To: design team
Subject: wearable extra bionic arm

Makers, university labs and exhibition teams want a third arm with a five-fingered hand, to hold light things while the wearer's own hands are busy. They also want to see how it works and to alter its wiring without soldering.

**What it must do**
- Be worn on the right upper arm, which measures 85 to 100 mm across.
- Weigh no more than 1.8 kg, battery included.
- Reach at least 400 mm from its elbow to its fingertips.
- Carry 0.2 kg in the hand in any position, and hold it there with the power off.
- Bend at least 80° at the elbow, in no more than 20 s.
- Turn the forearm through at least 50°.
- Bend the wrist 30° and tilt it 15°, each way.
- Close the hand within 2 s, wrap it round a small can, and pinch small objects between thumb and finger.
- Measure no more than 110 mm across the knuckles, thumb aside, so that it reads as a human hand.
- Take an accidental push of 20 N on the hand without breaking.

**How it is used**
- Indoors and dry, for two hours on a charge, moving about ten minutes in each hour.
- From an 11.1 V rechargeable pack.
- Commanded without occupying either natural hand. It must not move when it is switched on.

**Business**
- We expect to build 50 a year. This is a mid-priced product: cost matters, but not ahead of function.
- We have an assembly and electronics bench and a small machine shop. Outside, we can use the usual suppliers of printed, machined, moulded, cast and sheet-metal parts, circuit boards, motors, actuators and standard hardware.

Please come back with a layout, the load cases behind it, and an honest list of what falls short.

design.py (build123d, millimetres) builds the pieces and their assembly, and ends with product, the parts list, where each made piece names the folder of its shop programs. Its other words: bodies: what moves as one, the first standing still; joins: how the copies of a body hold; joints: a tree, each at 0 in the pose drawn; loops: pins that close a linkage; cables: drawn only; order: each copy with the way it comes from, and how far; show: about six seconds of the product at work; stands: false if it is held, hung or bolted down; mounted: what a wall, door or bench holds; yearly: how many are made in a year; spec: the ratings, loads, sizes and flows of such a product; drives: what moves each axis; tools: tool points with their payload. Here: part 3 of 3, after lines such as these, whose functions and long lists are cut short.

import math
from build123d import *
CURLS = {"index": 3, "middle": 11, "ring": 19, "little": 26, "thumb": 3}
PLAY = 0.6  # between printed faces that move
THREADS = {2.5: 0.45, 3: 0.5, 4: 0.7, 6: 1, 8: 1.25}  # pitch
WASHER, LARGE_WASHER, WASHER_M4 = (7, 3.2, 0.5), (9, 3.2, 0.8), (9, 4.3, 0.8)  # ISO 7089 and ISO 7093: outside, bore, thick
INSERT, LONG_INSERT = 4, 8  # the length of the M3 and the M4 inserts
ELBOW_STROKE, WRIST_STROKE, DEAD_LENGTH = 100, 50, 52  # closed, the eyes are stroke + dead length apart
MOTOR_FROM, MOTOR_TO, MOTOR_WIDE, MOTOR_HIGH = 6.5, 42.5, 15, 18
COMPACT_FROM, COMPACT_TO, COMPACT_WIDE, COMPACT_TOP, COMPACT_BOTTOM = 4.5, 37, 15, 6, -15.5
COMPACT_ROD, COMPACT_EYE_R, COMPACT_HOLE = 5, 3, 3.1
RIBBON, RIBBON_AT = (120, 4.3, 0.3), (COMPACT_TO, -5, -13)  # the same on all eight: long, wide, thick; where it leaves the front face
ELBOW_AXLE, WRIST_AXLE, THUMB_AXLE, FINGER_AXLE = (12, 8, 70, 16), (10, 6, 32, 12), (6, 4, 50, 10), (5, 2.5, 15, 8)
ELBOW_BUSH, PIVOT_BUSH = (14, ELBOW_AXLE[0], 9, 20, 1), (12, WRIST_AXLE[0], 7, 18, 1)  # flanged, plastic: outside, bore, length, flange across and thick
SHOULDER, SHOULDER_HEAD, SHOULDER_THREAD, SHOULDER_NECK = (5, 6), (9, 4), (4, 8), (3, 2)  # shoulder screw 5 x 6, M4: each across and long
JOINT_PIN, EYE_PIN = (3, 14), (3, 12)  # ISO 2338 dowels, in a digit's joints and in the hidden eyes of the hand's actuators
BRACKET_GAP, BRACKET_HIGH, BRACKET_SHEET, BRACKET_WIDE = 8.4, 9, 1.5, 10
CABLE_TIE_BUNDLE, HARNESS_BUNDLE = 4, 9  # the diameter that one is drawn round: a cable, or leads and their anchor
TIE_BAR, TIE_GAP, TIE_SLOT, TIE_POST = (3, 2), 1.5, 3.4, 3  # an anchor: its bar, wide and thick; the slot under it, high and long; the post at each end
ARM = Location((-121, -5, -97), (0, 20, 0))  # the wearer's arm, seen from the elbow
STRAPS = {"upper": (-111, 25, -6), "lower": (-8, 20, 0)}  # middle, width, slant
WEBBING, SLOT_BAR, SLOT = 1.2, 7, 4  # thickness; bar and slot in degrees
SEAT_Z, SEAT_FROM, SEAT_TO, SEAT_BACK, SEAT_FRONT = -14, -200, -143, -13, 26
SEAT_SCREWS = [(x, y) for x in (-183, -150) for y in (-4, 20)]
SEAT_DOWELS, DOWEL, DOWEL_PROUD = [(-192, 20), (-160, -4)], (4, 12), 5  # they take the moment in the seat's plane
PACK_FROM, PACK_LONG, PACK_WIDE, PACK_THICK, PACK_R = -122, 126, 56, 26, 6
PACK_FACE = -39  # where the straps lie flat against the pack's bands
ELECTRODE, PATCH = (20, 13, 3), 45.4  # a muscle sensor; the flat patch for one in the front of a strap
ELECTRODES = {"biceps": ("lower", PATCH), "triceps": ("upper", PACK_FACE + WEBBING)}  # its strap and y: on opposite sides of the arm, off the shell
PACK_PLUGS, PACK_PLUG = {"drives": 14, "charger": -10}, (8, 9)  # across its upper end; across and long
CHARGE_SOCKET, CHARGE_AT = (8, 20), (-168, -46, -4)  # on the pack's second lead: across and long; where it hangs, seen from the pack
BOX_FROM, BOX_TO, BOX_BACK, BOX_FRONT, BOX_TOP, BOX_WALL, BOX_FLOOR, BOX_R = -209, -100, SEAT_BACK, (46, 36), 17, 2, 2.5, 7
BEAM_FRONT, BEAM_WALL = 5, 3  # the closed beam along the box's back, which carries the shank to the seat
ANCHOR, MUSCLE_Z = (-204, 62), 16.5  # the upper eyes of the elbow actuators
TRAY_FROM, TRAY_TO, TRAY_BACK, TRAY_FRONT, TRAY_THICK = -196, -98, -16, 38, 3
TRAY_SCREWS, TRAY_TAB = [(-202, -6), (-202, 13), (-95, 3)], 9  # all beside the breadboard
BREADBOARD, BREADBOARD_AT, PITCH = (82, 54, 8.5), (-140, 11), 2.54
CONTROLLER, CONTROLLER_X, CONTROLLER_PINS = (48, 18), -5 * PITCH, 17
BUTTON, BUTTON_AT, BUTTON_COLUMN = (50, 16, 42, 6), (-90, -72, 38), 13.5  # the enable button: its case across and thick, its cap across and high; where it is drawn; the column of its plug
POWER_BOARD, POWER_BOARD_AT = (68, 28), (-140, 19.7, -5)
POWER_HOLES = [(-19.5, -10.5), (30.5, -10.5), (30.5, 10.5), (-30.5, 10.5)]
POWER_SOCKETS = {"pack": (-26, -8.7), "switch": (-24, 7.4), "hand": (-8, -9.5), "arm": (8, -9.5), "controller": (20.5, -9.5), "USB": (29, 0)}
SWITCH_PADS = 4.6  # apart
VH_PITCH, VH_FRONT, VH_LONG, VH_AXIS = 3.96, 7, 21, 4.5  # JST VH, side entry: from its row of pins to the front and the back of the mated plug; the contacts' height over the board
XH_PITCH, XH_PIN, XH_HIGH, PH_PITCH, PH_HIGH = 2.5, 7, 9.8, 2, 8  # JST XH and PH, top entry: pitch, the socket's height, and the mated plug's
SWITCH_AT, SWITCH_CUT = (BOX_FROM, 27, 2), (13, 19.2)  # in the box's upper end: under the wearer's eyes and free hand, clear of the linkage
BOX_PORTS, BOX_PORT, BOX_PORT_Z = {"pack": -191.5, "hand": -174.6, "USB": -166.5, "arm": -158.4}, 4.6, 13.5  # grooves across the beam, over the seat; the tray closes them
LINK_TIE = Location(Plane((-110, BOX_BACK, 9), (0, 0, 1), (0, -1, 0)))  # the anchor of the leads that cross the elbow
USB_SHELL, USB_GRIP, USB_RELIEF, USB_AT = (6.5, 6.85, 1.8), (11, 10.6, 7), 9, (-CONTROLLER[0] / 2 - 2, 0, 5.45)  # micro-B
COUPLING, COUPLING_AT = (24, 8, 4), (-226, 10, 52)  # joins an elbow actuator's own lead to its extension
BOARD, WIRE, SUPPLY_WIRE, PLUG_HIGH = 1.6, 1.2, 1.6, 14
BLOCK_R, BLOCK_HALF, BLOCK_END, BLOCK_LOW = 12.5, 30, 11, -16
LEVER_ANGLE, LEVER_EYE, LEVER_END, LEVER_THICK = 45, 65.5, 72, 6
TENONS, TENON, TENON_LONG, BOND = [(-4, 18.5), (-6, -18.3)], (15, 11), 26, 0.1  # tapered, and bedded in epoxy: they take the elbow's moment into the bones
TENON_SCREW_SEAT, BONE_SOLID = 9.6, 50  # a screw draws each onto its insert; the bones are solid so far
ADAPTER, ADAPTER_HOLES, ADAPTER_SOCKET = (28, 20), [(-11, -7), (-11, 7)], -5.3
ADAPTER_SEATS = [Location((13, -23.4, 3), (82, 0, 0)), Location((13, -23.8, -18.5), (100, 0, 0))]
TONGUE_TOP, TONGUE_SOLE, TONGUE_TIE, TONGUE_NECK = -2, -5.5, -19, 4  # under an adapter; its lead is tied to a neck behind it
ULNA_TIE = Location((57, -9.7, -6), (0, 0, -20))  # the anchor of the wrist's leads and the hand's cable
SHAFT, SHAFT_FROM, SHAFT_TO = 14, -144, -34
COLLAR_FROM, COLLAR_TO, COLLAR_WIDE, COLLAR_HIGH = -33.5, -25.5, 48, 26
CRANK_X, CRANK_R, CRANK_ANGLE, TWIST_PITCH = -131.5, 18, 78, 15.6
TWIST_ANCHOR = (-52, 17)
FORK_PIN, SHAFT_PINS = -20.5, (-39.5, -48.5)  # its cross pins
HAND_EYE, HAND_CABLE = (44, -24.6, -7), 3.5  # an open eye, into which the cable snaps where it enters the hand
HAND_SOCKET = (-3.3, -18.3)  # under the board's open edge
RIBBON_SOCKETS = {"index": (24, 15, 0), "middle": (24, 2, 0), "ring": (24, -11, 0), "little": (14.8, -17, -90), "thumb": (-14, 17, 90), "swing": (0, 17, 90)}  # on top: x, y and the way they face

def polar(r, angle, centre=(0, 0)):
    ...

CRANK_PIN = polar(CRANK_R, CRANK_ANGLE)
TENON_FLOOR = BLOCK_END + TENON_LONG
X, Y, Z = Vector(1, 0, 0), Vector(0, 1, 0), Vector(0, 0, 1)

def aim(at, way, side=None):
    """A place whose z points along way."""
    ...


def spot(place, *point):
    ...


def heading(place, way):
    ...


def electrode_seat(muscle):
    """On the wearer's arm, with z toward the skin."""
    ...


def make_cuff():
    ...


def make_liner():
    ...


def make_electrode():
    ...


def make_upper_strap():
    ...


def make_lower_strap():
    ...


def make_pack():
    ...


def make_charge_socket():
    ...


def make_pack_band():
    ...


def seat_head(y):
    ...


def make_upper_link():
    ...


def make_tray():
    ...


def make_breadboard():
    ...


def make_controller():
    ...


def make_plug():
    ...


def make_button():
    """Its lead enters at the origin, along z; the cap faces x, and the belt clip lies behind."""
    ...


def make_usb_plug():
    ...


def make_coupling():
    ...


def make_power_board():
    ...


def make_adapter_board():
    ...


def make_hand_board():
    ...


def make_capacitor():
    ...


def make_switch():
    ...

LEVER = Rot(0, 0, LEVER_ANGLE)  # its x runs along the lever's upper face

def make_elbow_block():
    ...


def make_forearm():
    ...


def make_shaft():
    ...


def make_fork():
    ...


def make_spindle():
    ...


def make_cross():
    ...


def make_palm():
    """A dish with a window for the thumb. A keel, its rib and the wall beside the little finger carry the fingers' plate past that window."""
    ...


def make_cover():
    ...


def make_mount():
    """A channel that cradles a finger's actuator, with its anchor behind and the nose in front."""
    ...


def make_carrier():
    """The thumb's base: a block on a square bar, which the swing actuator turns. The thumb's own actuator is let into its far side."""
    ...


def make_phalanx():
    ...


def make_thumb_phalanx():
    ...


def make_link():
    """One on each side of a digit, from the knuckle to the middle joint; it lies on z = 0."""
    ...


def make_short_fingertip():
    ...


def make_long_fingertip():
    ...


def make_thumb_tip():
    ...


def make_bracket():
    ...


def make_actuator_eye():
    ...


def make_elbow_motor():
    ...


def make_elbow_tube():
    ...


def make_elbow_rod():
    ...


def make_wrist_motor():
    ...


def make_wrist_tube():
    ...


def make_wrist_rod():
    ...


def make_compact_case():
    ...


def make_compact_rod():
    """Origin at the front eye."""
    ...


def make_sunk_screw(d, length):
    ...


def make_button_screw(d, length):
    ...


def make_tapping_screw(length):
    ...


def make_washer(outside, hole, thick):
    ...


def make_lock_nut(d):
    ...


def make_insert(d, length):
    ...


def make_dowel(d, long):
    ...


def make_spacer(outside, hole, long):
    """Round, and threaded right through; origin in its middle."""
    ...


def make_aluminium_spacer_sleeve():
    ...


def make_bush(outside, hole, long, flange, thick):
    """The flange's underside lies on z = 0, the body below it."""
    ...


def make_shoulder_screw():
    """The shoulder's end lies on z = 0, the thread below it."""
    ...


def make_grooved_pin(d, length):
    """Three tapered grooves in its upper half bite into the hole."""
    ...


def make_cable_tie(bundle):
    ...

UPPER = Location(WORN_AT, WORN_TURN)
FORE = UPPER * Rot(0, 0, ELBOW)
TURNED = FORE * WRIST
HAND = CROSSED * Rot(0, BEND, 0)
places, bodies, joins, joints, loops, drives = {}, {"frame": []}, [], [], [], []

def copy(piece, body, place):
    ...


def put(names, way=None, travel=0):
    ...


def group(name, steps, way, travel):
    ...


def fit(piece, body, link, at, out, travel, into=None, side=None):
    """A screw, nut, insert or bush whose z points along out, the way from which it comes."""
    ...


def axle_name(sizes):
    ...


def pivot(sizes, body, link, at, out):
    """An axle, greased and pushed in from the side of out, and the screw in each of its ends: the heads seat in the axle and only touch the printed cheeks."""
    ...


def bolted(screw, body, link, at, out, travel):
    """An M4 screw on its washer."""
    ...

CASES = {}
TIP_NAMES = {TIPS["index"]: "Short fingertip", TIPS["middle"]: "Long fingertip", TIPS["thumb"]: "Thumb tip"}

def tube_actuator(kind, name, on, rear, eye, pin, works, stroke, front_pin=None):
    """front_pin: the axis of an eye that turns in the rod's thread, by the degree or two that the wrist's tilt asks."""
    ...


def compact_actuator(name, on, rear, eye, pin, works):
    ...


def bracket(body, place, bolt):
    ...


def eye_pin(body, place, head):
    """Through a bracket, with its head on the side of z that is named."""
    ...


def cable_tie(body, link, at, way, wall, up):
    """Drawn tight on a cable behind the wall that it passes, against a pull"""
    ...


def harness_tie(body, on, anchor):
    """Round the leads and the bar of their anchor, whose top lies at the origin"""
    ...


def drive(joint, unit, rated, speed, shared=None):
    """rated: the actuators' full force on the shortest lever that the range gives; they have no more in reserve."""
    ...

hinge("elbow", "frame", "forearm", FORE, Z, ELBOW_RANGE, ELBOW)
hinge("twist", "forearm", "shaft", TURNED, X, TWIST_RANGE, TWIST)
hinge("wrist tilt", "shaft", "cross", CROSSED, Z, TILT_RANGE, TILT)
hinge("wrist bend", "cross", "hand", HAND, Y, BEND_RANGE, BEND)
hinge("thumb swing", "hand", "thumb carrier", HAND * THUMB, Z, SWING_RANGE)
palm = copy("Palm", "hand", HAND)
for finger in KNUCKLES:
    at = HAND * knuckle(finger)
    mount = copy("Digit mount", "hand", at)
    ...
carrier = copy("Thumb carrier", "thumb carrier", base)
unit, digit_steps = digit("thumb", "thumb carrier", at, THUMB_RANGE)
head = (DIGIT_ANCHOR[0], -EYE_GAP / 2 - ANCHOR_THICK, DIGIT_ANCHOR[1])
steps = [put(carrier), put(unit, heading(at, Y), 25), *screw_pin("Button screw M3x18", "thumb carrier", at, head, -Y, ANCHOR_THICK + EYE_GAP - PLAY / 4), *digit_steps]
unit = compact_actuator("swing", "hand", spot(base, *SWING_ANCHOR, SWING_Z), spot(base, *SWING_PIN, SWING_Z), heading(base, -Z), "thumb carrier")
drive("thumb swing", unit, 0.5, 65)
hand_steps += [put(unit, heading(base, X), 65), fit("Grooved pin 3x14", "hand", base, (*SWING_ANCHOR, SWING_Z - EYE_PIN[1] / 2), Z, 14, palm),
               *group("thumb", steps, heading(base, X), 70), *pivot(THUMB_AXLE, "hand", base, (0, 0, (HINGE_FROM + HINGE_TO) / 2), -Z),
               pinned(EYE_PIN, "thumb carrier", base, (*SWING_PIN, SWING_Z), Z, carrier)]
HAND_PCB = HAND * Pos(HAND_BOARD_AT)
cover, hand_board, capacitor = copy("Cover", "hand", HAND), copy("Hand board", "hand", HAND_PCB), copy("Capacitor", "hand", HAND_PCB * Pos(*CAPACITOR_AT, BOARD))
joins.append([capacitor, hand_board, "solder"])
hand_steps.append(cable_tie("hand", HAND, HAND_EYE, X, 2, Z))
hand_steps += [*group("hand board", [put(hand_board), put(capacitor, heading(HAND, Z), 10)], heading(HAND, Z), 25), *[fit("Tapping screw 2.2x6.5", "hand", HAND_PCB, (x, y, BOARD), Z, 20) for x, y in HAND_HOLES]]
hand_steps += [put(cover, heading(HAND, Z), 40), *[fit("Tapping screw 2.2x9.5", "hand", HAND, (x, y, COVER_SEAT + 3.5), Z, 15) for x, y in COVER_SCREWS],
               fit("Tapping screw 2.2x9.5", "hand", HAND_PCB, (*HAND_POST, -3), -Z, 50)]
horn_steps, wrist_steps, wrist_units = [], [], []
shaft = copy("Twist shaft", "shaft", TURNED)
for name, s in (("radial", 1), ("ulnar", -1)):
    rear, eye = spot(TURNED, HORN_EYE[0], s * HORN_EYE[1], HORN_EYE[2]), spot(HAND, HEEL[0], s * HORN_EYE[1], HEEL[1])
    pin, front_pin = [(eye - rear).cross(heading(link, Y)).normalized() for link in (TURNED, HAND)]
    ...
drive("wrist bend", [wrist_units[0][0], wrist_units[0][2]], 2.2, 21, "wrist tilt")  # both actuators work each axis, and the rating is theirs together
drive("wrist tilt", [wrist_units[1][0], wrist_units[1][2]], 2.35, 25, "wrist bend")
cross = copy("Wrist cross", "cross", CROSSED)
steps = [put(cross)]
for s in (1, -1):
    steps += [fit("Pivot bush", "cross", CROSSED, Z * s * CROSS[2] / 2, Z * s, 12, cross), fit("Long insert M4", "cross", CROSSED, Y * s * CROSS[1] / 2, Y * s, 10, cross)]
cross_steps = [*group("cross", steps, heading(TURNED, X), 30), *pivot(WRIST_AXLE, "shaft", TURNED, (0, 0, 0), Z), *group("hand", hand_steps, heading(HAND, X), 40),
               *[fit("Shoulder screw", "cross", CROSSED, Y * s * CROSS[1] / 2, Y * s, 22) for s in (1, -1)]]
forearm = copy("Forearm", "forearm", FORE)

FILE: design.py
steps = [put(shaft), fit("Long insert M4", "shaft", TURNED, (SHAFT_FROM, 0, 0), -X, 10, shaft), *horn_steps]
fork, spindle = copy("Wrist fork", "shaft", TURNED), copy("Twist spindle", "shaft", TURNED)
joins.append([spindle, fork, "press"])
fork_steps = [put(fork), put(spindle, heading(TURNED, X), 45), fit("Grooved pin 3x24", "shaft", TURNED, (FORK_PIN, -12, 0), Y, 28, spindle)]
fore_steps = [put(forearm), *[fit("Long insert M4", "forearm", FORE, (TENON_FLOOR, y, z), -X, 36, forearm) for y, z in TENONS],
              fit("Pivot bush", "forearm", TURNED, (COLLAR_TO, 0, 0), X, 10, forearm), *group("shaft", steps, heading(TURNED, -Z), 60),
              fit("Shoulder screw", "shaft", TURNED, (SHAFT_FROM, 0, 0), -X, 15),
              *group("fork", fork_steps, heading(TURNED, X), 34), *[fit("Grooved pin 3x14", "shaft", TURNED, (x, 0, -SHAFT / 2), Z, 18, spindle) for x in SHAFT_PINS]]
for name, s in (("twist inner", -1), ("twist outer", 1)):
    x = CRANK_X + s * TWIST_PITCH / 2
    unit = compact_actuator(name, "forearm", spot(TURNED, x, *TWIST_ANCHOR), spot(TURNED, x, *CRANK_PIN), heading(TURNED, X), "shaft")
    fore_steps.append(put(unit, heading(TURNED, Z), 30))
drive("twist", unit, 1.35, 48)  # the rating is that of both actuators
reach = (TWIST_PITCH + COMPACT_ROD) / 2 + 0.1
for body, at in (("forearm", TWIST_ANCHOR), ("shaft", CRANK_PIN)):
    fore_steps += [put(copy("Washer M3", body, TURNED * aim((CRANK_X + s * ((TWIST_PITCH - COMPACT_ROD) / 2 - PLAY), *at), X * s)), heading(TURNED, Z), 12) for s in (1, -1)]
    fore_steps += [fit("Button screw M3x25", body, TURNED, (CRANK_X + reach, *at), X, 27), fit("Lock nut M3", body, TURNED, (CRANK_X - reach, *at), -X, 6)]
for seat in ADAPTER_SEATS:
    fore_steps += [put(copy("Adapter board", "forearm", FORE * seat), heading(FORE * seat, Z), 10), *[fit("Tapping screw 2.2x6.5", "forearm", FORE * seat, (x, y, BOARD), Z, 10) for x, y in ADAPTER_HOLES]]

head = copy("Elbow block", "forearm", FORE)
steps = [put(head)]
anchor_steps, elbow_steps = [], []
link = copy("Upper link", "frame", UPPER)
for name, s in (("elbow outer", 1), ("elbow inner", -1)):
    top = UPPER * Location((*ANCHOR, s * MUSCLE_Z), (0, 0, 90))
    low = FORE * LEVER * Location((LEVER_EYE, BRACKET_HIGH, s * MUSCLE_Z), (0, 0, 90))
    unit = tube_actuator("Elbow", name, "frame", top.position, low.position, heading(UPPER, Z), "forearm", ELBOW_STROKE)
    anchor_steps += [fit("Insert M3", "frame", top, (-BRACKET_HIGH, 0, 0), X, 6, link), *bracket("frame", top, "Button screw M3x6")]
    steps += [*bracket("forearm", low, "Button screw M3x12"), fit("Lock nut M3", "forearm", low, (-BRACKET_HIGH - LEVER_THICK, 0, 0), -X, 8)]
    elbow_steps += [put(unit, heading(UPPER, Y), 30), *eye_pin("frame", top, s), *eye_pin("forearm", low, s)]
drive("elbow", [unit[0], unit[2]], 5.1, 6)  # the rating is that of both actuators
joins.append([head, forearm, "glue"])
fore_steps += [*group("elbow block", steps, heading(FORE, -X), 40), *[step for y, z in TENONS for step in bolted("Button screw M4x35", "forearm", FORE, (TENON_SCREW_SEAT, y, z), -X, 60)],
               *[fit("Elbow bush", "forearm", FORE, Z * s * BLOCK_HALF, Z * s, 12, head) for s in (1, -1)]]
# The leads that cross the elbow are tied down on both sides of their free loop, so that no pull reaches a plug.
ON_BAR = Pos(0, 0, TIE_GAP + TIE_BAR[1])
ANCHORS = {"link": UPPER * LINK_TIE * ON_BAR, "ulna": FORE * ULNA_TIE * ON_BAR,
           **{name: FORE * seat * Location((TONGUE_TIE, 0, TONGUE_TOP - 1.4), (0, 0, 90)) for name, seat in zip(("twist outer", "twist inner"), ADAPTER_SEATS)}}
tie_steps = [harness_tie(*(("frame", link) if name == "link" else ("forearm", forearm)), anchor) for name, anchor in ANCHORS.items()]

# ---- cuff and upper link ----
cuff, liner = copy("Cuff", "frame", UPPER), copy("Liner", "frame", UPPER * ARM)
joins.append([liner, cuff, "glue"])
POWER_PCB = UPPER * Pos(POWER_BOARD_AT)
TOP = UPPER * Pos(*BREADBOARD_AT, BOX_TOP + TRAY_THICK + BREADBOARD[2])
SWITCH = UPPER * aim(SWITCH_AT, -X, Z)
switch, tray, breadboard = copy("Power switch", "frame", SWITCH), copy("Tray", "frame", UPPER * Pos(0, 0, BOX_TOP)), copy("Breadboard", "frame", TOP)
MODULE = TOP * Pos(CONTROLLER_X + PITCH / 2, PITCH / 2, 0)
controller, usb_plug = copy("Controller", "frame", MODULE), copy("Controller lead end", "frame", MODULE * Pos(USB_AT))
COUPLED = UPPER * aim(COUPLING_AT, (-0.4, 0, 1), (1, 0, 0.4))
electrodes = {muscle: copy("Electrode", "frame", UPPER * ARM * electrode_seat(muscle)) for muscle in ELECTRODES}
BELT = UPPER * aim(BUTTON_AT, -Y, Z)  # the wearer's belt, which holds the button, isn't drawn: the button is shown near the arm, on a short part of its lead
button = copy("Enable button", "frame", BELT)
joins += [[switch, link, "snap"], [breadboard, tray, "glue"], [controller, breadboard, "press"], [usb_plug, controller, "press"]]  # pins and plug stick in spring contacts
PLUG_HOLES = {"elbow outer": (6.5, 5.5), "elbow inner": (9.5, 4.5), "radial": (6.5, -5.5), "ulnar": (9.5, -4.5), "twist outer": (-5.5, -4.5), "twist inner": (-8.5, -5.5), "controller": (1.5, -5.5), "enable": (BUTTON_COLUMN, 1.5)}  # on the breadboard's grid
plug_steps = [fit("Lead plug", "frame", TOP, (x * PITCH, y * PITCH, 0), Z, 8, breadboard, X) for x, y in PLUG_HOLES.values()]
PACK = UPPER * ARM * Pos(0, PACK_FACE - WEBBING - PACK_THICK / 2, 0)
pack = copy("Battery pack", "frame", PACK * Pos(PACK_FROM, 0, 0))
CHARGE = PACK * aim(CHARGE_AT, (-0.3, -1, 0))
strap_steps = []
for which, (x, _, _) in STRAPS.items():
    webbing, band = copy(which.capitalize() + " strap", "frame", UPPER * ARM), copy("Pack band", "frame", PACK * Pos(x, 0, 0))
    joins += [[webbing, cuff, "sew"], [band, webbing, "sew"], [band, pack, "tie"]]  # the bands close by hook and loop, whose overlap isn't drawn
    strap_steps += [{"put": [webbing], "in_place": "threaded"}, {"put": [band], "in_place": "tied"}]
for muscle, (which, _) in ELECTRODES.items():  # stuck on where the wearer's muscle lies
    joins.append([electrodes[muscle], which.capitalize() + " strap-1", "glue"])
    strap_steps.append(put(electrodes[muscle], heading(UPPER * ARM * electrode_seat(muscle), Z), 15))
seat_steps = [step for x, y in SEAT_SCREWS for step in bolted("Button screw M4x35" if y < BEAM_FRONT else "Button screw M4x12", "frame", UPPER, (x, y, seat_head(y)), Z, 45)]

# Every machine screw without a lock nut goes in with a plastic-safe thread locker, which has no join here
order = [put(cuff), *[fit("Long insert M4", "frame", UPPER, (x, y, SEAT_Z), Z, 10, cuff) for x, y in SEAT_SCREWS],
         *[fit("Dowel 4x12", "frame", UPPER, (x, y, SEAT_Z + DOWEL_PROUD - DOWEL[1]), Z, 10, cuff) for x, y in SEAT_DOWELS],
         put(liner, heading(UPPER * ARM, -Z), 20), *strap_steps, put(link, heading(UPPER, Z), 30), *seat_steps,
         *[fit("Insert M3", "frame", UPPER, (x, y, BOX_TOP), Z, 6, link) for x, y in TRAY_SCREWS], *anchor_steps,
         put(copy("Power board", "frame", POWER_PCB), heading(UPPER, Z), 25), *[fit("Tapping screw 2.2x6.5", "frame", POWER_PCB, (x, y, BOARD), Z, 30) for x, y in POWER_HOLES],
         *[cable_tie("frame", UPPER, (x, BOX_BACK, BOX_PORT_Z), Y, BEAM_FRONT - BOX_BACK, Z) for x in BOX_PORTS.values()],
         put(switch, heading(UPPER, -X), 24), put(tray, heading(UPPER, Z), 10), *[fit("Sunk screw M3x8", "frame", UPPER, (x, y, BOX_TOP + TRAY_THICK), Z, 10) for x, y in TRAY_SCREWS],
         put(breadboard, heading(UPPER, Z), 10), put(controller, heading(UPPER, Z), 10), *plug_steps,
         put(usb_plug, heading(UPPER, -X), 12), put(copy("Lead coupling", "frame", COUPLED), heading(UPPER, Z), 20),
         *group("forearm", fore_steps, heading(UPPER, X), 40), *pivot(ELBOW_AXLE, "frame", UPPER, (0, 0, 0), Z), *elbow_steps,
         *cross_steps, *wrist_steps, *tie_steps, put(pack, heading(UPPER * ARM, -X), PACK_LONG + 5), put(copy("Charge socket", "frame", CHARGE), heading(CHARGE, Z), 10),
         put(button, heading(BELT, Z), 10)]

# Supply: pack 11.1 V (9 to 12.6), 6 A -> black cable -> 5 A resettable fuse -> rocker switch -> two step-down converters on the power board.
#     Every rail lies behind the switch: off, nothing draws on the pack. With all twelve actuators stalled they draw 4.7 A from an empty pack.
# Rail "6 V arm", 2.9 A: through a 2.6 A resettable fuse each, a red and black pair to each of the breadboard's rails (0.9 A and 2 A stalled) ->
#     two elbow and two wrist actuators (own driver and potentiometer; servo lead, red, black, white, from the controller's D2 to D5);
#     two adapter boards (a gate driver and a MOSFET bridge, 0.53 A stalled; six wires: position and two inputs on A0 to A5, the controller's 5 V for the potentiometer, minus, plus)
#     -> amber ribbons -> the twist actuators. A lifted input reads low, and starts no motor; the controller stops the pair when a position stands still or leaves its range.
# Rail "6 V hand", 3.2 A: 4 A fast fuse -> black five-core cable, pin to pin, with the serial line behind 4k7 -> hand board (six such bridges, each over a shunt,
#     5 V logic, six position and six current inputs) -> six ribbons -> the four fingers, the thumb and its swing. A digit is switched off when its current shows the grip.
# Rail 5 V, 0.1 A: a regulator on "6 V arm" -> USB lead -> controller; two wires join its ground and serial line to the power board.
# The wearer commands the arm by two muscle electrodes under the straps, front and back (3.3 V from the controller, signals on A9 and A10):
#     biceps and triceps run the chosen axis or the grasp each way, and both together choose the next.
#     They count only after two quick presses on the belt's enable button (D6; its contact opens when pressed), until the next press or five seconds of rest. The arm starts locked, where its potentiometers find it.
# There are no brakes: gearing and lead screws hold (2.9 N m at the elbow).
cables = []
RED, DARK, WHITE, AMBER = "red plastic", "black plastic", "white plastic", "#c08a2a plastic"
SERVO = (DARK, RED, WHITE)


def via(body, place, *points):
    return [(body, spot(place, *point)) for point in points]


def flat(body, place, across, *points):
    """Stations at which a lead lies flat along across."""
    return [(*station, heading(place, across)) for station in via(body, place, *points)]


def tied(anchor, way, x, z):
    """Through a harness tie along its y or against it, so far aside and over the bar."""
    return flat("frame" if anchor == "link" else "forearm", ANCHORS[anchor], X, (x, -2.5 * way, z), (x, 2.5 * way, z))


def ways(stations):
    """At each station, the tangent of the circle through it and its neighbours."""
    chords = [(b[1] - a[1]) / (b[1] - a[1]).length ** 2 for a, b in zip(stations, stations[1:])]
    return [(a + b).normalized() for a, b in zip(chords[:1] + chords, chords + chords[-1:])]


def lead(d, finishes, across, *runs, pitch=None, starts=None, ends=None):
    """Wires that lie side by side, in the order of across, which a station may set anew; starts and ends: where each has a pin or a hole of its own."""
    stations, sides = [station for run in runs for station in run], []
    for station, way in zip(stations, ways(stations)):
        if len(station) > 2:
            across = station[2] * math.copysign(1, station[2].dot(across))
        across = (across - way * across.dot(way)).normalized()
        sides.append(across)
    for k, finish in enumerate(finishes):
        aside = (k - (len(finishes) - 1) / 2) * (pitch or d)
        wire = (starts[k] if starts else []) + [(body, at + side * aside) for (body, at, *_), side in zip(stations, sides)] + (ends[k] if ends else [])
        cables.append({"d": d, "finish": finish, "through": [[*station, way] for station, way in zip(wire, ways(wire))]})


def grid(hole, *heights):
    return via("frame", TOP, *[(hole[0] * PITCH, hole[1] * PITCH, z) for z in heights])


def to_plug(name):
    column, row = PLUG_HOLES[name]
    return [grid((column + k, row), PLUG_HIGH + 1, PLUG_HIGH) for k in (-1, 0, 1)]


def to_rails(column, side):
    """Minus, then plus."""
    return [grid((column, side * row), 8, 0) for row in (9.5, 8.5)]


def jumper(finish, a, b, high):
    lead(WIRE, [finish], heading(TOP, (1, 1, 0.1)), grid(a, 0, high - 6), grid(((a[0] + b[0]) / 2, (a[1] + b[1]) / 2), high), grid(b, high - 6, 0))


def pins(body, board, at, count, pitch, along, *steps):
    """From each pin of a plug, first to last."""
    return [via(body, board, *[Vector(at) + along * (k - (count - 1) / 2) * pitch + step for step in steps]) for k in range(count)]


def top_entry(name, count, along=X):
    return pins("frame", POWER_PCB, POWER_SOCKETS[name], count, XH_PITCH, along, *[Z * (BOARD + high) for high in (XH_PIN, XH_HIGH - 0.3, XH_HIGH)])


def side_entry(name, count):
    return pins("frame", POWER_PCB, (*POWER_SOCKETS[name], BOARD + VH_AXIS), count, VH_PITCH, -Y, *[-X * long for long in (VH_FRONT, VH_LONG - 0.3, VH_LONG)])


def port(name, above=0):
    return flat("frame", UPPER, X, *[(BOX_PORTS[name], y, BOX_PORT_Z + above) for y in (BEAM_FRONT + 5, BEAM_FRONT, BOX_BACK, BOX_BACK - 3)])


along_arm, forward = heading(UPPER, X), heading(UPPER, Y)
lead(2, [RED, DARK], -forward, via("frame", UPPER, (-191.5, 13.5, 3.5), (-192, 19, 8), (-191.5, 16, 13)), port("pack")[:1], starts=side_entry("pack", 2))
lead(4, ["black rubber"], along_arm, port("pack"), via("frame", UPPER, (-201, -37, 9), (-227, -52, 2), (-256, -60, 3), (-277, -59, -10), (-271, -58, -31)),
     via("frame", PACK, *[(PACK_FROM - PACK_PLUG[1] - out, 0, PACK_PLUGS["drives"]) for out in (9, 0)]))
lead(3, ["black rubber"], along_arm, via("frame", PACK, *[(PACK_FROM - PACK_PLUG[1] - out, 0, PACK_PLUGS["charger"]) for out in (0, 8)], (-157, -12, -8)), via("frame", CHARGE, (0, 0, -8), (0, 0, 0)))
sheath = via("frame", UPPER, (-128, 27, 13), (-135, 27, 13))
lead(1, [RED, DARK], forward, via("frame", UPPER, (-117, 23, 12.5)), sheath[:1], starts=top_entry("USB", 2, Y))
lead(3.5, ["black rubber"], forward, sheath, via("frame", UPPER, (-153, 26, 13.5), (-164, 20, 13.5)), port("USB"),
     via("frame", UPPER, (-173, -33, 19), (-200, -42, 27), (-235, -32, 28), (-250, -10, 29), (-236, 9, 32)), via("frame", MODULE * Pos(USB_AT), *[(-USB_GRIP[0] - USB_RELIEF - out, 0, 0) for out in (8, 0)]))
for pad, tab, high in zip(pins("frame", POWER_PCB, (*POWER_SOCKETS["switch"], BOARD), 2, SWITCH_PADS, Y, Z * 0, Z * 2), (7, 0), (7.5, 4)):  # soldered to the board, pushed onto the tabs
    lead(2, [RED], forward, pad, [("frame", pad[-1][1] + heading(UPPER, (-6, 0, high)))], via("frame", SWITCH, (tab, 0, -24), (tab, 0, -20)))
arm_pins = top_entry("arm", 4)
for side, pair, inside, loop in ((-1, (1, 0), [(-142, 14, 12), (-153, 15.5, 12.3)], [(-153, -24, 14), (-143, -31, 30), (-137, -23, 45)]),
                                 (1, (2, 3), [(-137, 16, 13), (-152, 19, 13.9)], [(-154, -27, 21), (-138, -32, 48), (-127, -2, 69), (-131, 30, 60)])):  # a pair to each rail
    lead(SUPPLY_WIRE, [DARK, RED], forward, via("frame", UPPER, *inside), port("arm", side * SUPPLY_WIRE / 2 - 0.4), via("frame", UPPER, *loop), starts=[arm_pins[k] for k in pair], ends=to_rails(3.5, side))
lead(WIRE, [DARK, WHITE], forward, via("frame", UPPER, (-125, 12, 12.5), (-137, 12.5, 15), (-152, 14.5, 15.4)), port("arm", 1.8), via("frame", UPPER, (-157, -24, 21), (-148, -29, 46), (-139, -20, 66), (-136, -5, 60)),
     starts=top_entry("controller", 3)[::2], ends=to_plug("controller")[::2])

sheath = via("frame", UPPER, (-157, 21, 8.5), (-163, 22.5, 9))  # the hand's cable: its five cores fan out to the plug at each end
tail = via("hand", HAND, Vector(HAND_EYE) + X * 7, Vector(HAND_EYE) + X * 9)
lead(1, [DARK, DARK, RED, RED, WHITE], along_arm, via("frame", UPPER, (-150, 15, 9.5)), sheath[:1], pitch=0.6, starts=top_entry("hand", 5))
lead(HAND_CABLE, ["black rubber"], along_arm, sheath, via("frame", UPPER, (-172, 19, 12)), port("hand"), via("frame", UPPER, (-168, -34, 6), (-130, -62, -12), (-78, -58, -24), (-25, -50, -28)),
     via("forearm", FORE, (2, -53, -22), (32, -41, -11), (46, -25, -5)), tied("ulna", 1, -1.9, 1.9), via("forearm", FORE, (62, 2.5, -3), (68, 7, -15), (82, -2, -33)),
     via("ulnar case", TURNED, (-136, -38, -24), (-110, -46, -30), (-70, -42, -32)), via("shaft", TURNED, (-27, -55, -10)),
     via("hand", HAND, (6, -52, -14), (21, -42, -11), (31, -29.5, -7.5), Vector(HAND_EYE) - X * 3), tail)
lead(1, [DARK, DARK, RED, RED, WHITE], heading(HAND, Z), tail, pitch=0.6, ends=pins("hand", HAND_PCB, HAND_SOCKET, 5, XH_PITCH, X, *[-Z * high for high in (XH_HIGH, XH_HIGH - 0.3, XH_PIN)]))

for k, (muscle, side, start, edge, way) in enumerate((  # each lead runs under its strap and round the cuff's edge
        ("biceps", 1, (0, ELECTRODE[1] / 2), [(-10, 44, 68), (-19, 44, 54), (-32, 45, 47), (-50, 48, 46), (-64, 54, 45)], [(-180, 42, -24), (-184, 46, -4), (-184, 46, 18), (-184, 45, 42), (-179, 41, 52)]),
        ("triceps", -1, (ELECTRODE[0] / 2, 0), [(-92, 37, 82), (-84, 41, 60), (-83, 48, 48), (-84, 56, 43)], [(-184, -33, -8), (-183, -24, 24), (-184, -22, 44), (-179, -16, 52)]))):
    lead(1, [DARK] * 3, along_arm, via("frame", UPPER * ARM * electrode_seat(muscle), (*start, ELECTRODE[2] / 2)), via("frame", UPPER * ARM, *[(x, *polar(r, 90 - side * angle)) for x, r, angle in edge]),
         via("frame", UPPER, *way), ends=[grid(hole, 13, 0) for hole in ((-14.5, side * 9.5), (-11.5, -4.5 - k), (-9.5 - k, 5.5))])

for name, loop in (("elbow outer", [(-213, 70, 16), (-231, 56, 20), (-248, 30, 29), (-247, 13, 42)]), ("elbow inner", [(-213, 70, -13), (-228, 58, 2), (-232, 42, 27), (-220, 26, 42), (-195, 20, 47), (-155, 6, 50), (-124, 18, 56)])):
    coupled = name == "elbow outer"
    lead(WIRE, SERVO, heading(UPPER, Z), via(name + " case", CASES[name], (MOTOR_FROM, 8, 0), (MOTOR_FROM - 5, 8.5, 0)), via("frame", UPPER, *loop),
         ends=pins("frame", COUPLED, (-COUPLING[0] / 2, 0, 0), 3, PITCH, -Y, -X * 3, X * 0) if coupled else to_plug(name))
lead(WIRE, SERVO, -forward, via("frame", UPPER, (-190, 15, 62), (-162, 22, 54), (-134, 25, 57)), starts=pins("frame", COUPLED, (COUPLING[0] / 2, 0, 0), 3, PITCH, -Y, X * 0, X * 3), ends=to_plug("elbow outer"))
for name, s, top, upper, fore, inner in (
        ("radial", 1, [(-122, -12, 56), (-133, -27, 44), (-131, -25, 19)], [(-88, -30, 12), (-45, -52, 14), (0, -58, 9)], [(10, -62, 7), (40, -42, 4), (51, -24, 1)], [(66, 1, -0.5), (80, 16, -9), (94, 38, -12)]),
        ("ulnar", -1, [(-116, -14, 54), (-126, -31, 38), (-127, -29, 12)], [(-88, -28, 6), (-48, -47, 4), (0, -55, 0)], [(10, -58, -1), (40, -39, -1), (51, -24, -1.5)], [(65, 0, -2), (75, 10, -15), (86, 0, -40)])):
    lead(WIRE, SERVO, heading(CASES[name], Z), via(name + " case", CASES[name], (MOTOR_FROM, 8, 0), (-8, 11, 0)), via("forearm", FORE, *inner[::-1]), tied("ulna", -1, 1.8, 2 + s * WIRE / 2),
         via("forearm", FORE, *fore[::-1]), via("frame", UPPER, *upper[::-1]), tied("link", 1, s * 1.8, 3.2), via("frame", UPPER, *top[::-1]), ends=to_plug(name))


def ribbon(name, *runs):
    """From the front face of a compact actuator, drawn as strands that lie side by side"""
    _, wide, thick = RIBBON
    strands = int(wide / thick)
    lead(thick, [AMBER] * strands, heading(CASES[name], Y), via(name + " case", CASES[name], RIBBON_AT, Vector(RIBBON_AT) + X * 0.2), *runs, pitch=(wide - thick) / (strands - 1))


for name, seat, layer, top, upper, fore, way in (
        ("twist outer", ADAPTER_SEATS[0], 2, [(-148, -14, 56), (-144, -26, 38), (-128, -21, 14)], [(-90, -24, 15), (-62, -42, 24), (-30, -55, 24)], (-24, -31, 8), [(46, -27, 6), (70, -38, 13), (99, -50, 25), (109, -43, 32)]),
        ("twist inner", ADAPTER_SEATS[1], 0.8, [(-156, -17, 54), (-149, -24, 30), (-130, -19, 10)], [(-90, -21, 4), (-62, -42, -9), (-30, -55, -17)], (-24, -30, -20), [(46, -28, -16), (68, -42, -8), (86, -51, 12), (92, -43, 29)])):
    column, row = PLUG_HOLES[name]  # pin 1 to 6: position, two inputs, the controller's 5 V, minus, plus
    lead(WIRE, [WHITE, RED, DARK, RED, DARK, RED], heading(FORE * seat, -Y), via("forearm", FORE * seat, (ADAPTER_SOCKET - 3.5, 0, 13.5), (ADAPTER_SOCKET - 7, 0, 10), (ADAPTER_SOCKET - 8, 0, 4.5)), tied(name, 1, 0, 4),
         via("forearm", FORE, fore), via("frame", UPPER, *upper[::-1]), tied("link", 1, 0, layer), via("frame", UPPER, *top[::-1]),
         starts=pins("forearm", FORE * seat, (ADAPTER_SOCKET, 0, BOARD), 6, PH_PITCH, -Y, Z * PH_HIGH, Z * (PH_HIGH + 0.5)), ends=[*to_plug(name), grid((-1.5, row), 14, 0), *to_rails(column + 3, -1)])
    ribbon(name, via(name + " case", CASES[name], Vector(RIBBON_AT) + (3, 0, -3), Vector(RIBBON_AT) + (0, 0, -8)), via("forearm", FORE, *way[::-1]),
           flat("forearm", FORE * seat, Y, (ADAPTER[0] / 2 + 6, 0, BOARD + 1), (ADAPTER[0] / 2 - 0.5, 0, BOARD + 1)))

# In the hand each finger's ribbon climbs its actuator's front face; its spare length lies in a flat fold under the cover, where it lets the actuator rock
RISE = [(COMPACT_TO + 1.3, RIBBON_AT[1], z) for z in (RIBBON_AT[2] + 1.2, RIBBON_AT[2] + 3, COMPACT_TOP - 2.5)] + [(COMPACT_TO - 0.5, RIBBON_AT[1], COMPACT_TOP + 1)]


def fold(back, ahead):
    """On top of a finger's actuator: three layers, turned at two places along it."""
    stations = (COMPACT_TO - 4, 1.2), (back + 4, 1.2), (back, 2.7), (back + 4, 4.2), (ahead - 4, 4.2), (ahead, 5.7), (ahead - 4, 7.2)
    return [*RISE, *[(along, RIBBON_AT[1], COMPACT_TOP + high) for along, high in stations]]


for name, on_case, way in (("index", fold(6, 34), [(104, 13, 14)]), ("middle", fold(5, 33), [(104, -2, 14)]), ("ring", fold(8, 35), [(104, -17, 12.5)]), ("little", fold(3, 29), [(86, -32, 7), (81, -31, 10.3)]),
                           ("thumb", [*RISE, (33, -1, COMPACT_TOP + 1.5), (29, 6, COMPACT_TOP + 2)], [(60, 34, -37), (56, 23, -22), (51, 21, 3), (51, 21.5, 9.5)]),
                           ("swing", [(along, RIBBON_AT[1], COMPACT_BOTTOM - low) for along, low in ((38.2, -1.3), (38, 0.6), (35, 1.4), (26, 2))],
                            [(68, 15, 0), (50, -8, 0), (48.5, -11, 2.3), (50, -8, 4.6), (64, 14, 5), (65, 23, 7)])):
    x, y, facing = RIBBON_SOCKETS[name]
    ribbon(name, flat(name + " case", CASES[name], Y, *on_case), via("hand", HAND, *way),
           flat("hand", HAND_PCB, Vector(polar(1, facing + 90)), (*polar(6.5, facing, (x, y)), BOARD + 1.3), (*polar(4.7, facing, (x, y)), BOARD + 1.2)))

jumper(DARK, (BUTTON_COLUMN - 1, 2.5), (BUTTON_COLUMN, 9.5), 12)
jumper(WHITE, (BUTTON_COLUMN + 1, 3.5), (-6.5, 5.5), 28)
lead(2.4, ["black rubber"], along_arm, grid(PLUG_HOLES["enable"], PLUG_HIGH, PLUG_HIGH + 1), via("frame", UPPER, (-104, 9, 54), (-99, -12, 58), (-93, -40, 46)), via("frame", BELT, (0, 0, -8), (0, 0, 0)))
for k, name in enumerate(("elbow outer", "elbow inner", "radial", "ulnar")):  # supply and signal for each servo plug
    column, row = PLUG_HOLES[name]
    side = math.copysign(1, row)
    jumper(DARK, (column - 1, side * 2.5), (column + 1, side * 9.5), 19)
    jumper(RED, (column, side * 1.5), (column + 3, side * 8.5), 22)
    jumper(WHITE if k % 2 else RED, (column + 1, side * 2.5), (-2.5 - k, 5.5), 24 + k)


def copies(name, shape):
    return [place * shape for place in places[name]]


if __name__ == "__main__":
    assembly = Compound(children=[
        *copies("Cuff", make_cuff()),  # Cuff
        *copies("Upper link", make_upper_link()),  # Upper link
        *copies("Palm", make_palm()),  # Palm
        *copies("Digit mount", make_mount()),  # Digit mount
        *copies("Compact actuator case", make_compact_case()),  # Compact actuator case
        *copies("Compact actuator rod", make_compact_rod()),  # Compact actuator rod
        *copies("Digit link", make_link()),  # Digit link
        *copies("Short fingertip", make_short_fingertip()),  # Short fingertip
        *copies("Phalanx", make_phalanx()),  # Phalanx
        *copies("Thumb phalanx", make_thumb_phalanx()),  # Thumb phalanx
        *copies("Long fingertip", make_long_fingertip()),  # Long fingertip
        *copies("Thumb carrier", make_carrier()),  # Thumb carrier
        *copies("Thumb tip", make_thumb_tip()),  # Thumb tip
        *copies("Cover", make_cover()),  # Cover
        *copies("Hand board", make_hand_board()),  # Hand board
        *copies("Capacitor", make_capacitor()),  # Capacitor
        *copies("Cable tie", make_cable_tie(CABLE_TIE_BUNDLE)),  # Cable tie
        *copies("Harness tie", make_cable_tie(HARNESS_BUNDLE)),  # Harness tie
        *copies("Twist shaft", make_shaft()),  # Twist shaft
        *copies("Wrist actuator motor", make_wrist_motor()),  # Wrist actuator motor
        *copies("Wrist actuator tube", make_wrist_tube()),  # Wrist actuator tube
        *copies("Wrist actuator rod", make_wrist_rod()),  # Wrist actuator rod
        *copies("Wrist actuator eye", make_actuator_eye()),  # Wrist actuator eye
        *copies("Wrist cross", make_cross()),  # Wrist cross
        *copies("Forearm", make_forearm()),  # Forearm
        *copies("Twist spindle", make_spindle()),  # Twist spindle
        *copies("Wrist fork", make_fork()),  # Wrist fork
        *copies("Adapter board", make_adapter_board()),  # Adapter board
        *copies("Elbow block", make_elbow_block()),  # Elbow block
        *copies("Elbow actuator motor", make_elbow_motor()),  # Elbow actuator motor
        *copies("Elbow actuator tube", make_elbow_tube()),  # Elbow actuator tube
        *copies("Elbow actuator rod", make_elbow_rod()),  # Elbow actuator rod
        *copies("Elbow actuator eye", make_actuator_eye()),  # Elbow actuator eye
        *copies("Actuator bracket", make_bracket()),  # Actuator bracket
        *copies("Liner", make_liner()),  # Liner
        *copies("Power switch", make_switch()),  # Power switch
        *copies("Tray", make_tray()),  # Tray
        *copies("Breadboard", make_breadboard()),  # Breadboard
        *copies("Controller", make_controller()),  # Controller
        *copies("Enable button", make_button()),  # Enable button
        *copies("Lead plug", make_plug()),  # Lead plug
        *copies("Controller lead end", make_usb_plug()),  # Controller lead end
        *copies("Lead coupling", make_coupling()),  # Lead coupling
        *copies("Electrode", make_electrode()),  # Electrode
        *copies("Battery pack", make_pack()),  # Battery pack
        *copies("Charge socket", make_charge_socket()),  # Charge socket
        *copies("Upper strap", make_upper_strap()),  # Upper strap
        *copies("Pack band", make_pack_band()),  # Pack band
        *copies("Lower strap", make_lower_strap()),  # Lower strap
        *copies("Power board", make_power_board()),  # Power board
        *copies("Button screw M3x12", make_button_screw(3, 12)),  # Button screw M3x12
        *copies("Button screw M3x18", make_button_screw(3, 18)),  # Button screw M3x18
        *copies("Button screw M3x25", make_button_screw(3, 25)),  # Button screw M3x25
        *copies("Button screw M3x6", make_button_screw(3, 6)),  # Button screw M3x6
        *copies("Button screw M3x8", make_button_screw(3, 8)),  # Button screw M3x8
        *copies("Button screw M4x12", make_button_screw(4, 12)),  # Button screw M4x12
        *copies("Button screw M4x18", make_button_screw(4, 18)),  # Button screw M4x18
        *copies("Button screw M4x35", make_button_screw(4, 35)),  # Button screw M4x35

        *copies("Dowel 3x12", make_dowel(*EYE_PIN)),  # Dowel 3x12
        *copies("Dowel 3x14", make_dowel(*JOINT_PIN)),  # Dowel 3x14
        *copies("Dowel 4x12", make_dowel(*DOWEL)),  # Dowel 4x12
        *copies("Elbow bush", make_bush(*ELBOW_BUSH)),  # Elbow bush
        *copies("Pivot bush", make_bush(*PIVOT_BUSH)),  # Pivot bush
        *copies("Shoulder screw", make_shoulder_screw()),  # Shoulder screw
        *copies("Spacer M3x10", make_aluminium_spacer_sleeve()),  # Spacer M3x10
        *copies("Threaded spacer M2.5x15", make_spacer(*FINGER_AXLE[:3])),  # Threaded spacer M2.5x15
        *copies("Threaded spacer M4x50", make_spacer(*THUMB_AXLE[:3])),  # Threaded spacer M4x50
        *copies("Threaded spacer M6x32", make_spacer(*WRIST_AXLE[:3])),  # Threaded spacer M6x32
        *copies("Threaded spacer M8x70", make_spacer(*ELBOW_AXLE[:3])),  # Threaded spacer M8x70
        *copies("Grooved pin 3x14", make_grooved_pin(3, 14)),  # Grooved pin 3x14
        *copies("Grooved pin 3x24", make_grooved_pin(3, 24)),  # Grooved pin 3x24
        *copies("Insert M3", make_insert(3, INSERT)),  # Insert M3
        *copies("Long insert M4", make_insert(4, LONG_INSERT)),  # Long insert M4
        *copies("Lock nut M3", make_lock_nut(3)),  # Lock nut M3
        *copies("Lock nut M4", make_lock_nut(4)),  # Lock nut M4
        *copies("Washer M3", make_washer(*WASHER)),  # Washer M3
        *copies("Washer M4", make_washer(*WASHER_M4)),  # Washer M4
        *copies("Large washer M3", make_washer(*LARGE_WASHER)),  # Large washer M3
        *copies("Sunk screw M2.5x8", make_sunk_screw(2.5, 8)),  # Sunk screw M2.5x8
        *copies("Sunk screw M3x8", make_sunk_screw(3, 8)),  # Sunk screw M3x8
        *copies("Sunk screw M3x16", make_sunk_screw(3, 16)),  # Sunk screw M3x16
        *copies("Sunk screw M4x10", make_sunk_screw(4, 10)),  # Sunk screw M4x10
        *copies("Sunk screw M6x12", make_sunk_screw(6, 12)),  # Sunk screw M6x12
        *copies("Sunk screw M8x16", make_sunk_screw(8, 16)),  # Sunk screw M8x16
        *copies("Tapping screw 2.2x6.5", make_tapping_screw(6.5)),  # Tapping screw 2.2x6.5
        *copies("Tapping screw 2.2x9.5", make_tapping_screw(9.5)),  # Tapping screw 2.2x9.5
    ])

BLACK = "#1c1c1f plastic"
ELBOW_UNIT = "micro linear actuator 6 V, stroke 100, 210:1, 80 N, 6.5 mm/s, back-driven at 45 N, servo input, 0.46 A stalled"
WRIST_UNIT = "micro linear actuator 6 V, stroke 50, 100:1, 42 N, 13 mm/s, servo input, 0.46 A stalled"
COMPACT_UNIT = f"compact linear actuator 6 V, stroke 20, 63:1, 45 N, 15 mm/s, potentiometer and {RIBBON[0]} mm ribbon lead, 0.55 A stalled"
PRINTED = ["Cuff", "Upper link", "Tray", "Elbow block", "Forearm", "Twist shaft", "Wrist fork", "Wrist cross", "Palm", "Cover", "Thumb carrier", "Digit mount", "Phalanx", "Thumb phalanx", "Digit link", *TIP_NAMES.values()]
STANDARDS = {"Sunk screw": "ISO10642", "Button screw": "ISO7380", "Tapping screw": "TAPPING", "Washer": "ISO7089", "Lock nut": "ISO10511", "Dowel": "ISO2338"}
BRIGHT = ("Lock nut M4", "Washer", "Dowel 4", "Button screw M4x18", "Button screw M3x25", "Button screw M3x18", "Button screw M3x12", "Button screw M3x6")


def made(name, material, finish):
    return {"folder": name.lower().replace(" ", "_"), "material": material, "finish": finish}


def bought(what, material, finish, grams):
    return {"bought": what, "material": material, "finish": finish, "grams": grams}


def spacer(outside, d, long):
    return bought(f"aluminium round spacer M{d} x {long}, threaded, outside {outside}", "aluminium", "plain aluminium", round(0.0027 * math.pi / 4 * (outside ** 2 - d ** 2) * long, 2))


def thread(male, d, start, end):
    return {"male": male, "d": d, "pitch": THREADS[d], "from": [0, 0, start], "to": [0, 0, end]}


def pose(seconds, curls, elbow=0, twist=0, tilt=0, bend=0, swing=0):
    return {"move": {"elbow": elbow, "twist": twist, "wrist tilt": tilt, "wrist bend": bend, "thumb swing": swing, **dict(zip(CURLS, curls))}, "seconds": seconds}


pieces = {
    **{name: made(name, "PA12", BLACK) for name in PRINTED},
    **{name: made(name, "FR4", "green") for name in ("Power board", "Adapter board")},
    "Hand board": made("Hand board", "FR4", BLACK),
    "Twist spindle": made("Twist spindle", "free-cutting steel 11SMnPb30", "blackened steel"),
    "Actuator bracket": made("Actuator bracket", "stainless steel 304", "stainless steel"),
    "Liner": made("Liner", "foam", "black foam"),
    **{f"{kind} actuator {part}": bought(what, material, finish, grams) for kind, what, weights in (("Elbow", ELBOW_UNIT, (32, 10, 13, 1)), ("Wrist", WRIST_UNIT, (28, 5, 6, 1)))
       for (part, material, finish), grams in zip((("motor", "PA6-GF30", "#26262a plastic"), ("tube", "aluminium", "aluminium"), ("rod", "aluminium", "aluminium"), ("eye", "PA6-GF30", BLACK)), weights)},
    "Compact actuator case": bought(COMPACT_UNIT, "PA6-GF30", "#2c2c33 plastic", 14),
    "Compact actuator rod": bought(COMPACT_UNIT, "PA6-GF30", BLACK, 1),
    "Upper strap": bought("hook-and-loop webbing strap 25 x 450, in two halves", "fabric", "black fabric", 8.5),
    "Lower strap": bought("hook-and-loop webbing strap 20 x 450, in two halves", "fabric", "black fabric", 7),
    "Pack band": bought("hook-and-loop webbing strap 22 x 200", "fabric", "black fabric", 3),
    "Battery pack": bought("lithium-ion battery pack 11.1 V, 2.6 Ah, 6 A, in a case, with protection board, thermistor and leads", "ABS", "#3a3b3d plastic", 200),
    "Charge socket": bought("moulded DC socket 5.5 x 2.1 on the pack's charging lead, 2 A", "PVC", "black plastic", 2),
    "Breadboard": bought("solderless breadboard, 400 points, adhesive back", "ABS", "white plastic", 38),
    "Controller": bought("Arduino Micro controller module 5 V, with pin headers", "FR4", "#24484a plastic", 7),
    "Enable button": bought("large momentary push button, 50 across, in a case with belt clip, contact opens when pressed, 1.2 m two-core lead", "ABS", "red plastic", 35),
    "Lead plug": bought("crimp plug 1x3, 2.54 mm pitch, male", "PA6", "black plastic", 0.4),
    "Controller lead end": bought("moulded micro-B end of a 0.3 m USB power lead, 5 V, 2 A", "PVC", "black plastic", 2.8),
    "Lead coupling": bought("latching in-line plug and socket 1x3, 2.54 mm pitch, 3 A", "PA6", "black plastic", 1.2),
    "Electrode": bought("dry myoelectric electrode with amplifier, 3.3 V, 2 mA, analogue output, adhesive back, three-wire lead", "ABS", "black plastic", 3),
    "Power switch": bought("rectangular rocker switch 21 x 15, cut-out 19.2 x 13, 1-pole, 10 A", "PA6", "black plastic", 4),
    "Capacitor": bought("electrolytic capacitor 470 uF 10 V, 6.3 x 11", "aluminium", "#2c3a9c plastic", 0.7),
    "Cable tie": {**bought("cable tie 2.5 x 100, nylon, 80 N", "pa66", "black plastic", 0.3), "flexible": True},
    "Harness tie": {**bought("cable tie 2.5 x 140, nylon, 80 N", "pa66", "black plastic", 0.3), "flexible": True},
    **{f"Grooved pin 3x{long}": bought(f"grooved pin ISO 8745 3 x {long}, half-length taper grooves", "mild steel", "blackened steel", round(0.056 * long, 1)) for long in (24, 14)},
    **{axle_name((outside, d, long)): {**spacer(outside, d, long), "threads": [thread(False, d, -long / 2, long / 2)]}
       for outside, d, long, _ in (ELBOW_AXLE, WRIST_AXLE, THUMB_AXLE, FINGER_AXLE)},
    "Spacer M3x10": bought("aluminium round spacer M3 x 10, plain, outside 6", "aluminium", "plain aluminium", 0.55),
    **{name: bought(f"flanged plain bush {hole} x {outside} x {long}, flange {flange}, plastic", "filled pa6 with solid lubricant", "dark grey plastic", grams)
       for name, (outside, hole, long, flange, _), grams in (("Elbow bush", ELBOW_BUSH, 0.77), ("Pivot bush", PIVOT_BUSH, 0.56))},
    "Shoulder screw": {**bought("shoulder screw 5 x 6, M4, 12.9", "alloy steel 12.9", "blackened steel", 3.4), "threads": [thread(True, SHOULDER_THREAD[0], -SHOULDER_NECK[1], -SHOULDER_THREAD[1])]},
    "Large washer M3": bought("large washer ISO7093 M3, 9 x 0.8, zinc steel", "mild steel", "zinc steel", 0.35),
    "Insert M3": {"bought": f"INSERT M3x{INSERT}"},
    "Long insert M4": {"bought": f"INSERT M4x{LONG_INSERT}"},
    **{name: {"bought": f"{standard} {name.split()[-1]}", "finish": "stainless steel" if name.startswith(BRIGHT) else "blackened steel"} for name in places for kind, standard in STANDARDS.items() if name.startswith(kind)},
}

product = {
    "name": "Wearable extra bionic",
    "yearly": 50,
    "pieces": pieces,
    "bodies": bodies,
    "joins": joins,
    "joints": joints,
    "loops": loops,
    "drives": drives,
    "tools": [{"on": palm, "at": spot(HAND, 135, -8, -50), "payload_kg": 0.2}],
    "cables": cables,
    "order": order,
    "stands": False,
    "mounted": [cuff, button],  # it is worn: the wearer's upper arm holds the cuff, and the belt holds the enable button
    "show": [
        pose(1.5, [-curl for curl in CURLS.values()], elbow=-25, bend=-25, swing=-40),
        pose(1, [-curl for curl in CURLS.values()], elbow=-25, bend=5, tilt=15),
        pose(1, (46, 39, 33, 28, 10), elbow=-25, bend=5, tilt=15),
        pose(2, (46, 39, 33, 28, 10), elbow=40, twist=35, bend=5),
        pose(1.5, (0, 0, 0, 0, 0)),
        pose(1, (38, 0, 0, 0, 57)),
        pose(1, (0, 0, 0, 0, 0)),
    ],
    "spec": {"grams": 1570, "volts": 11.1},
}
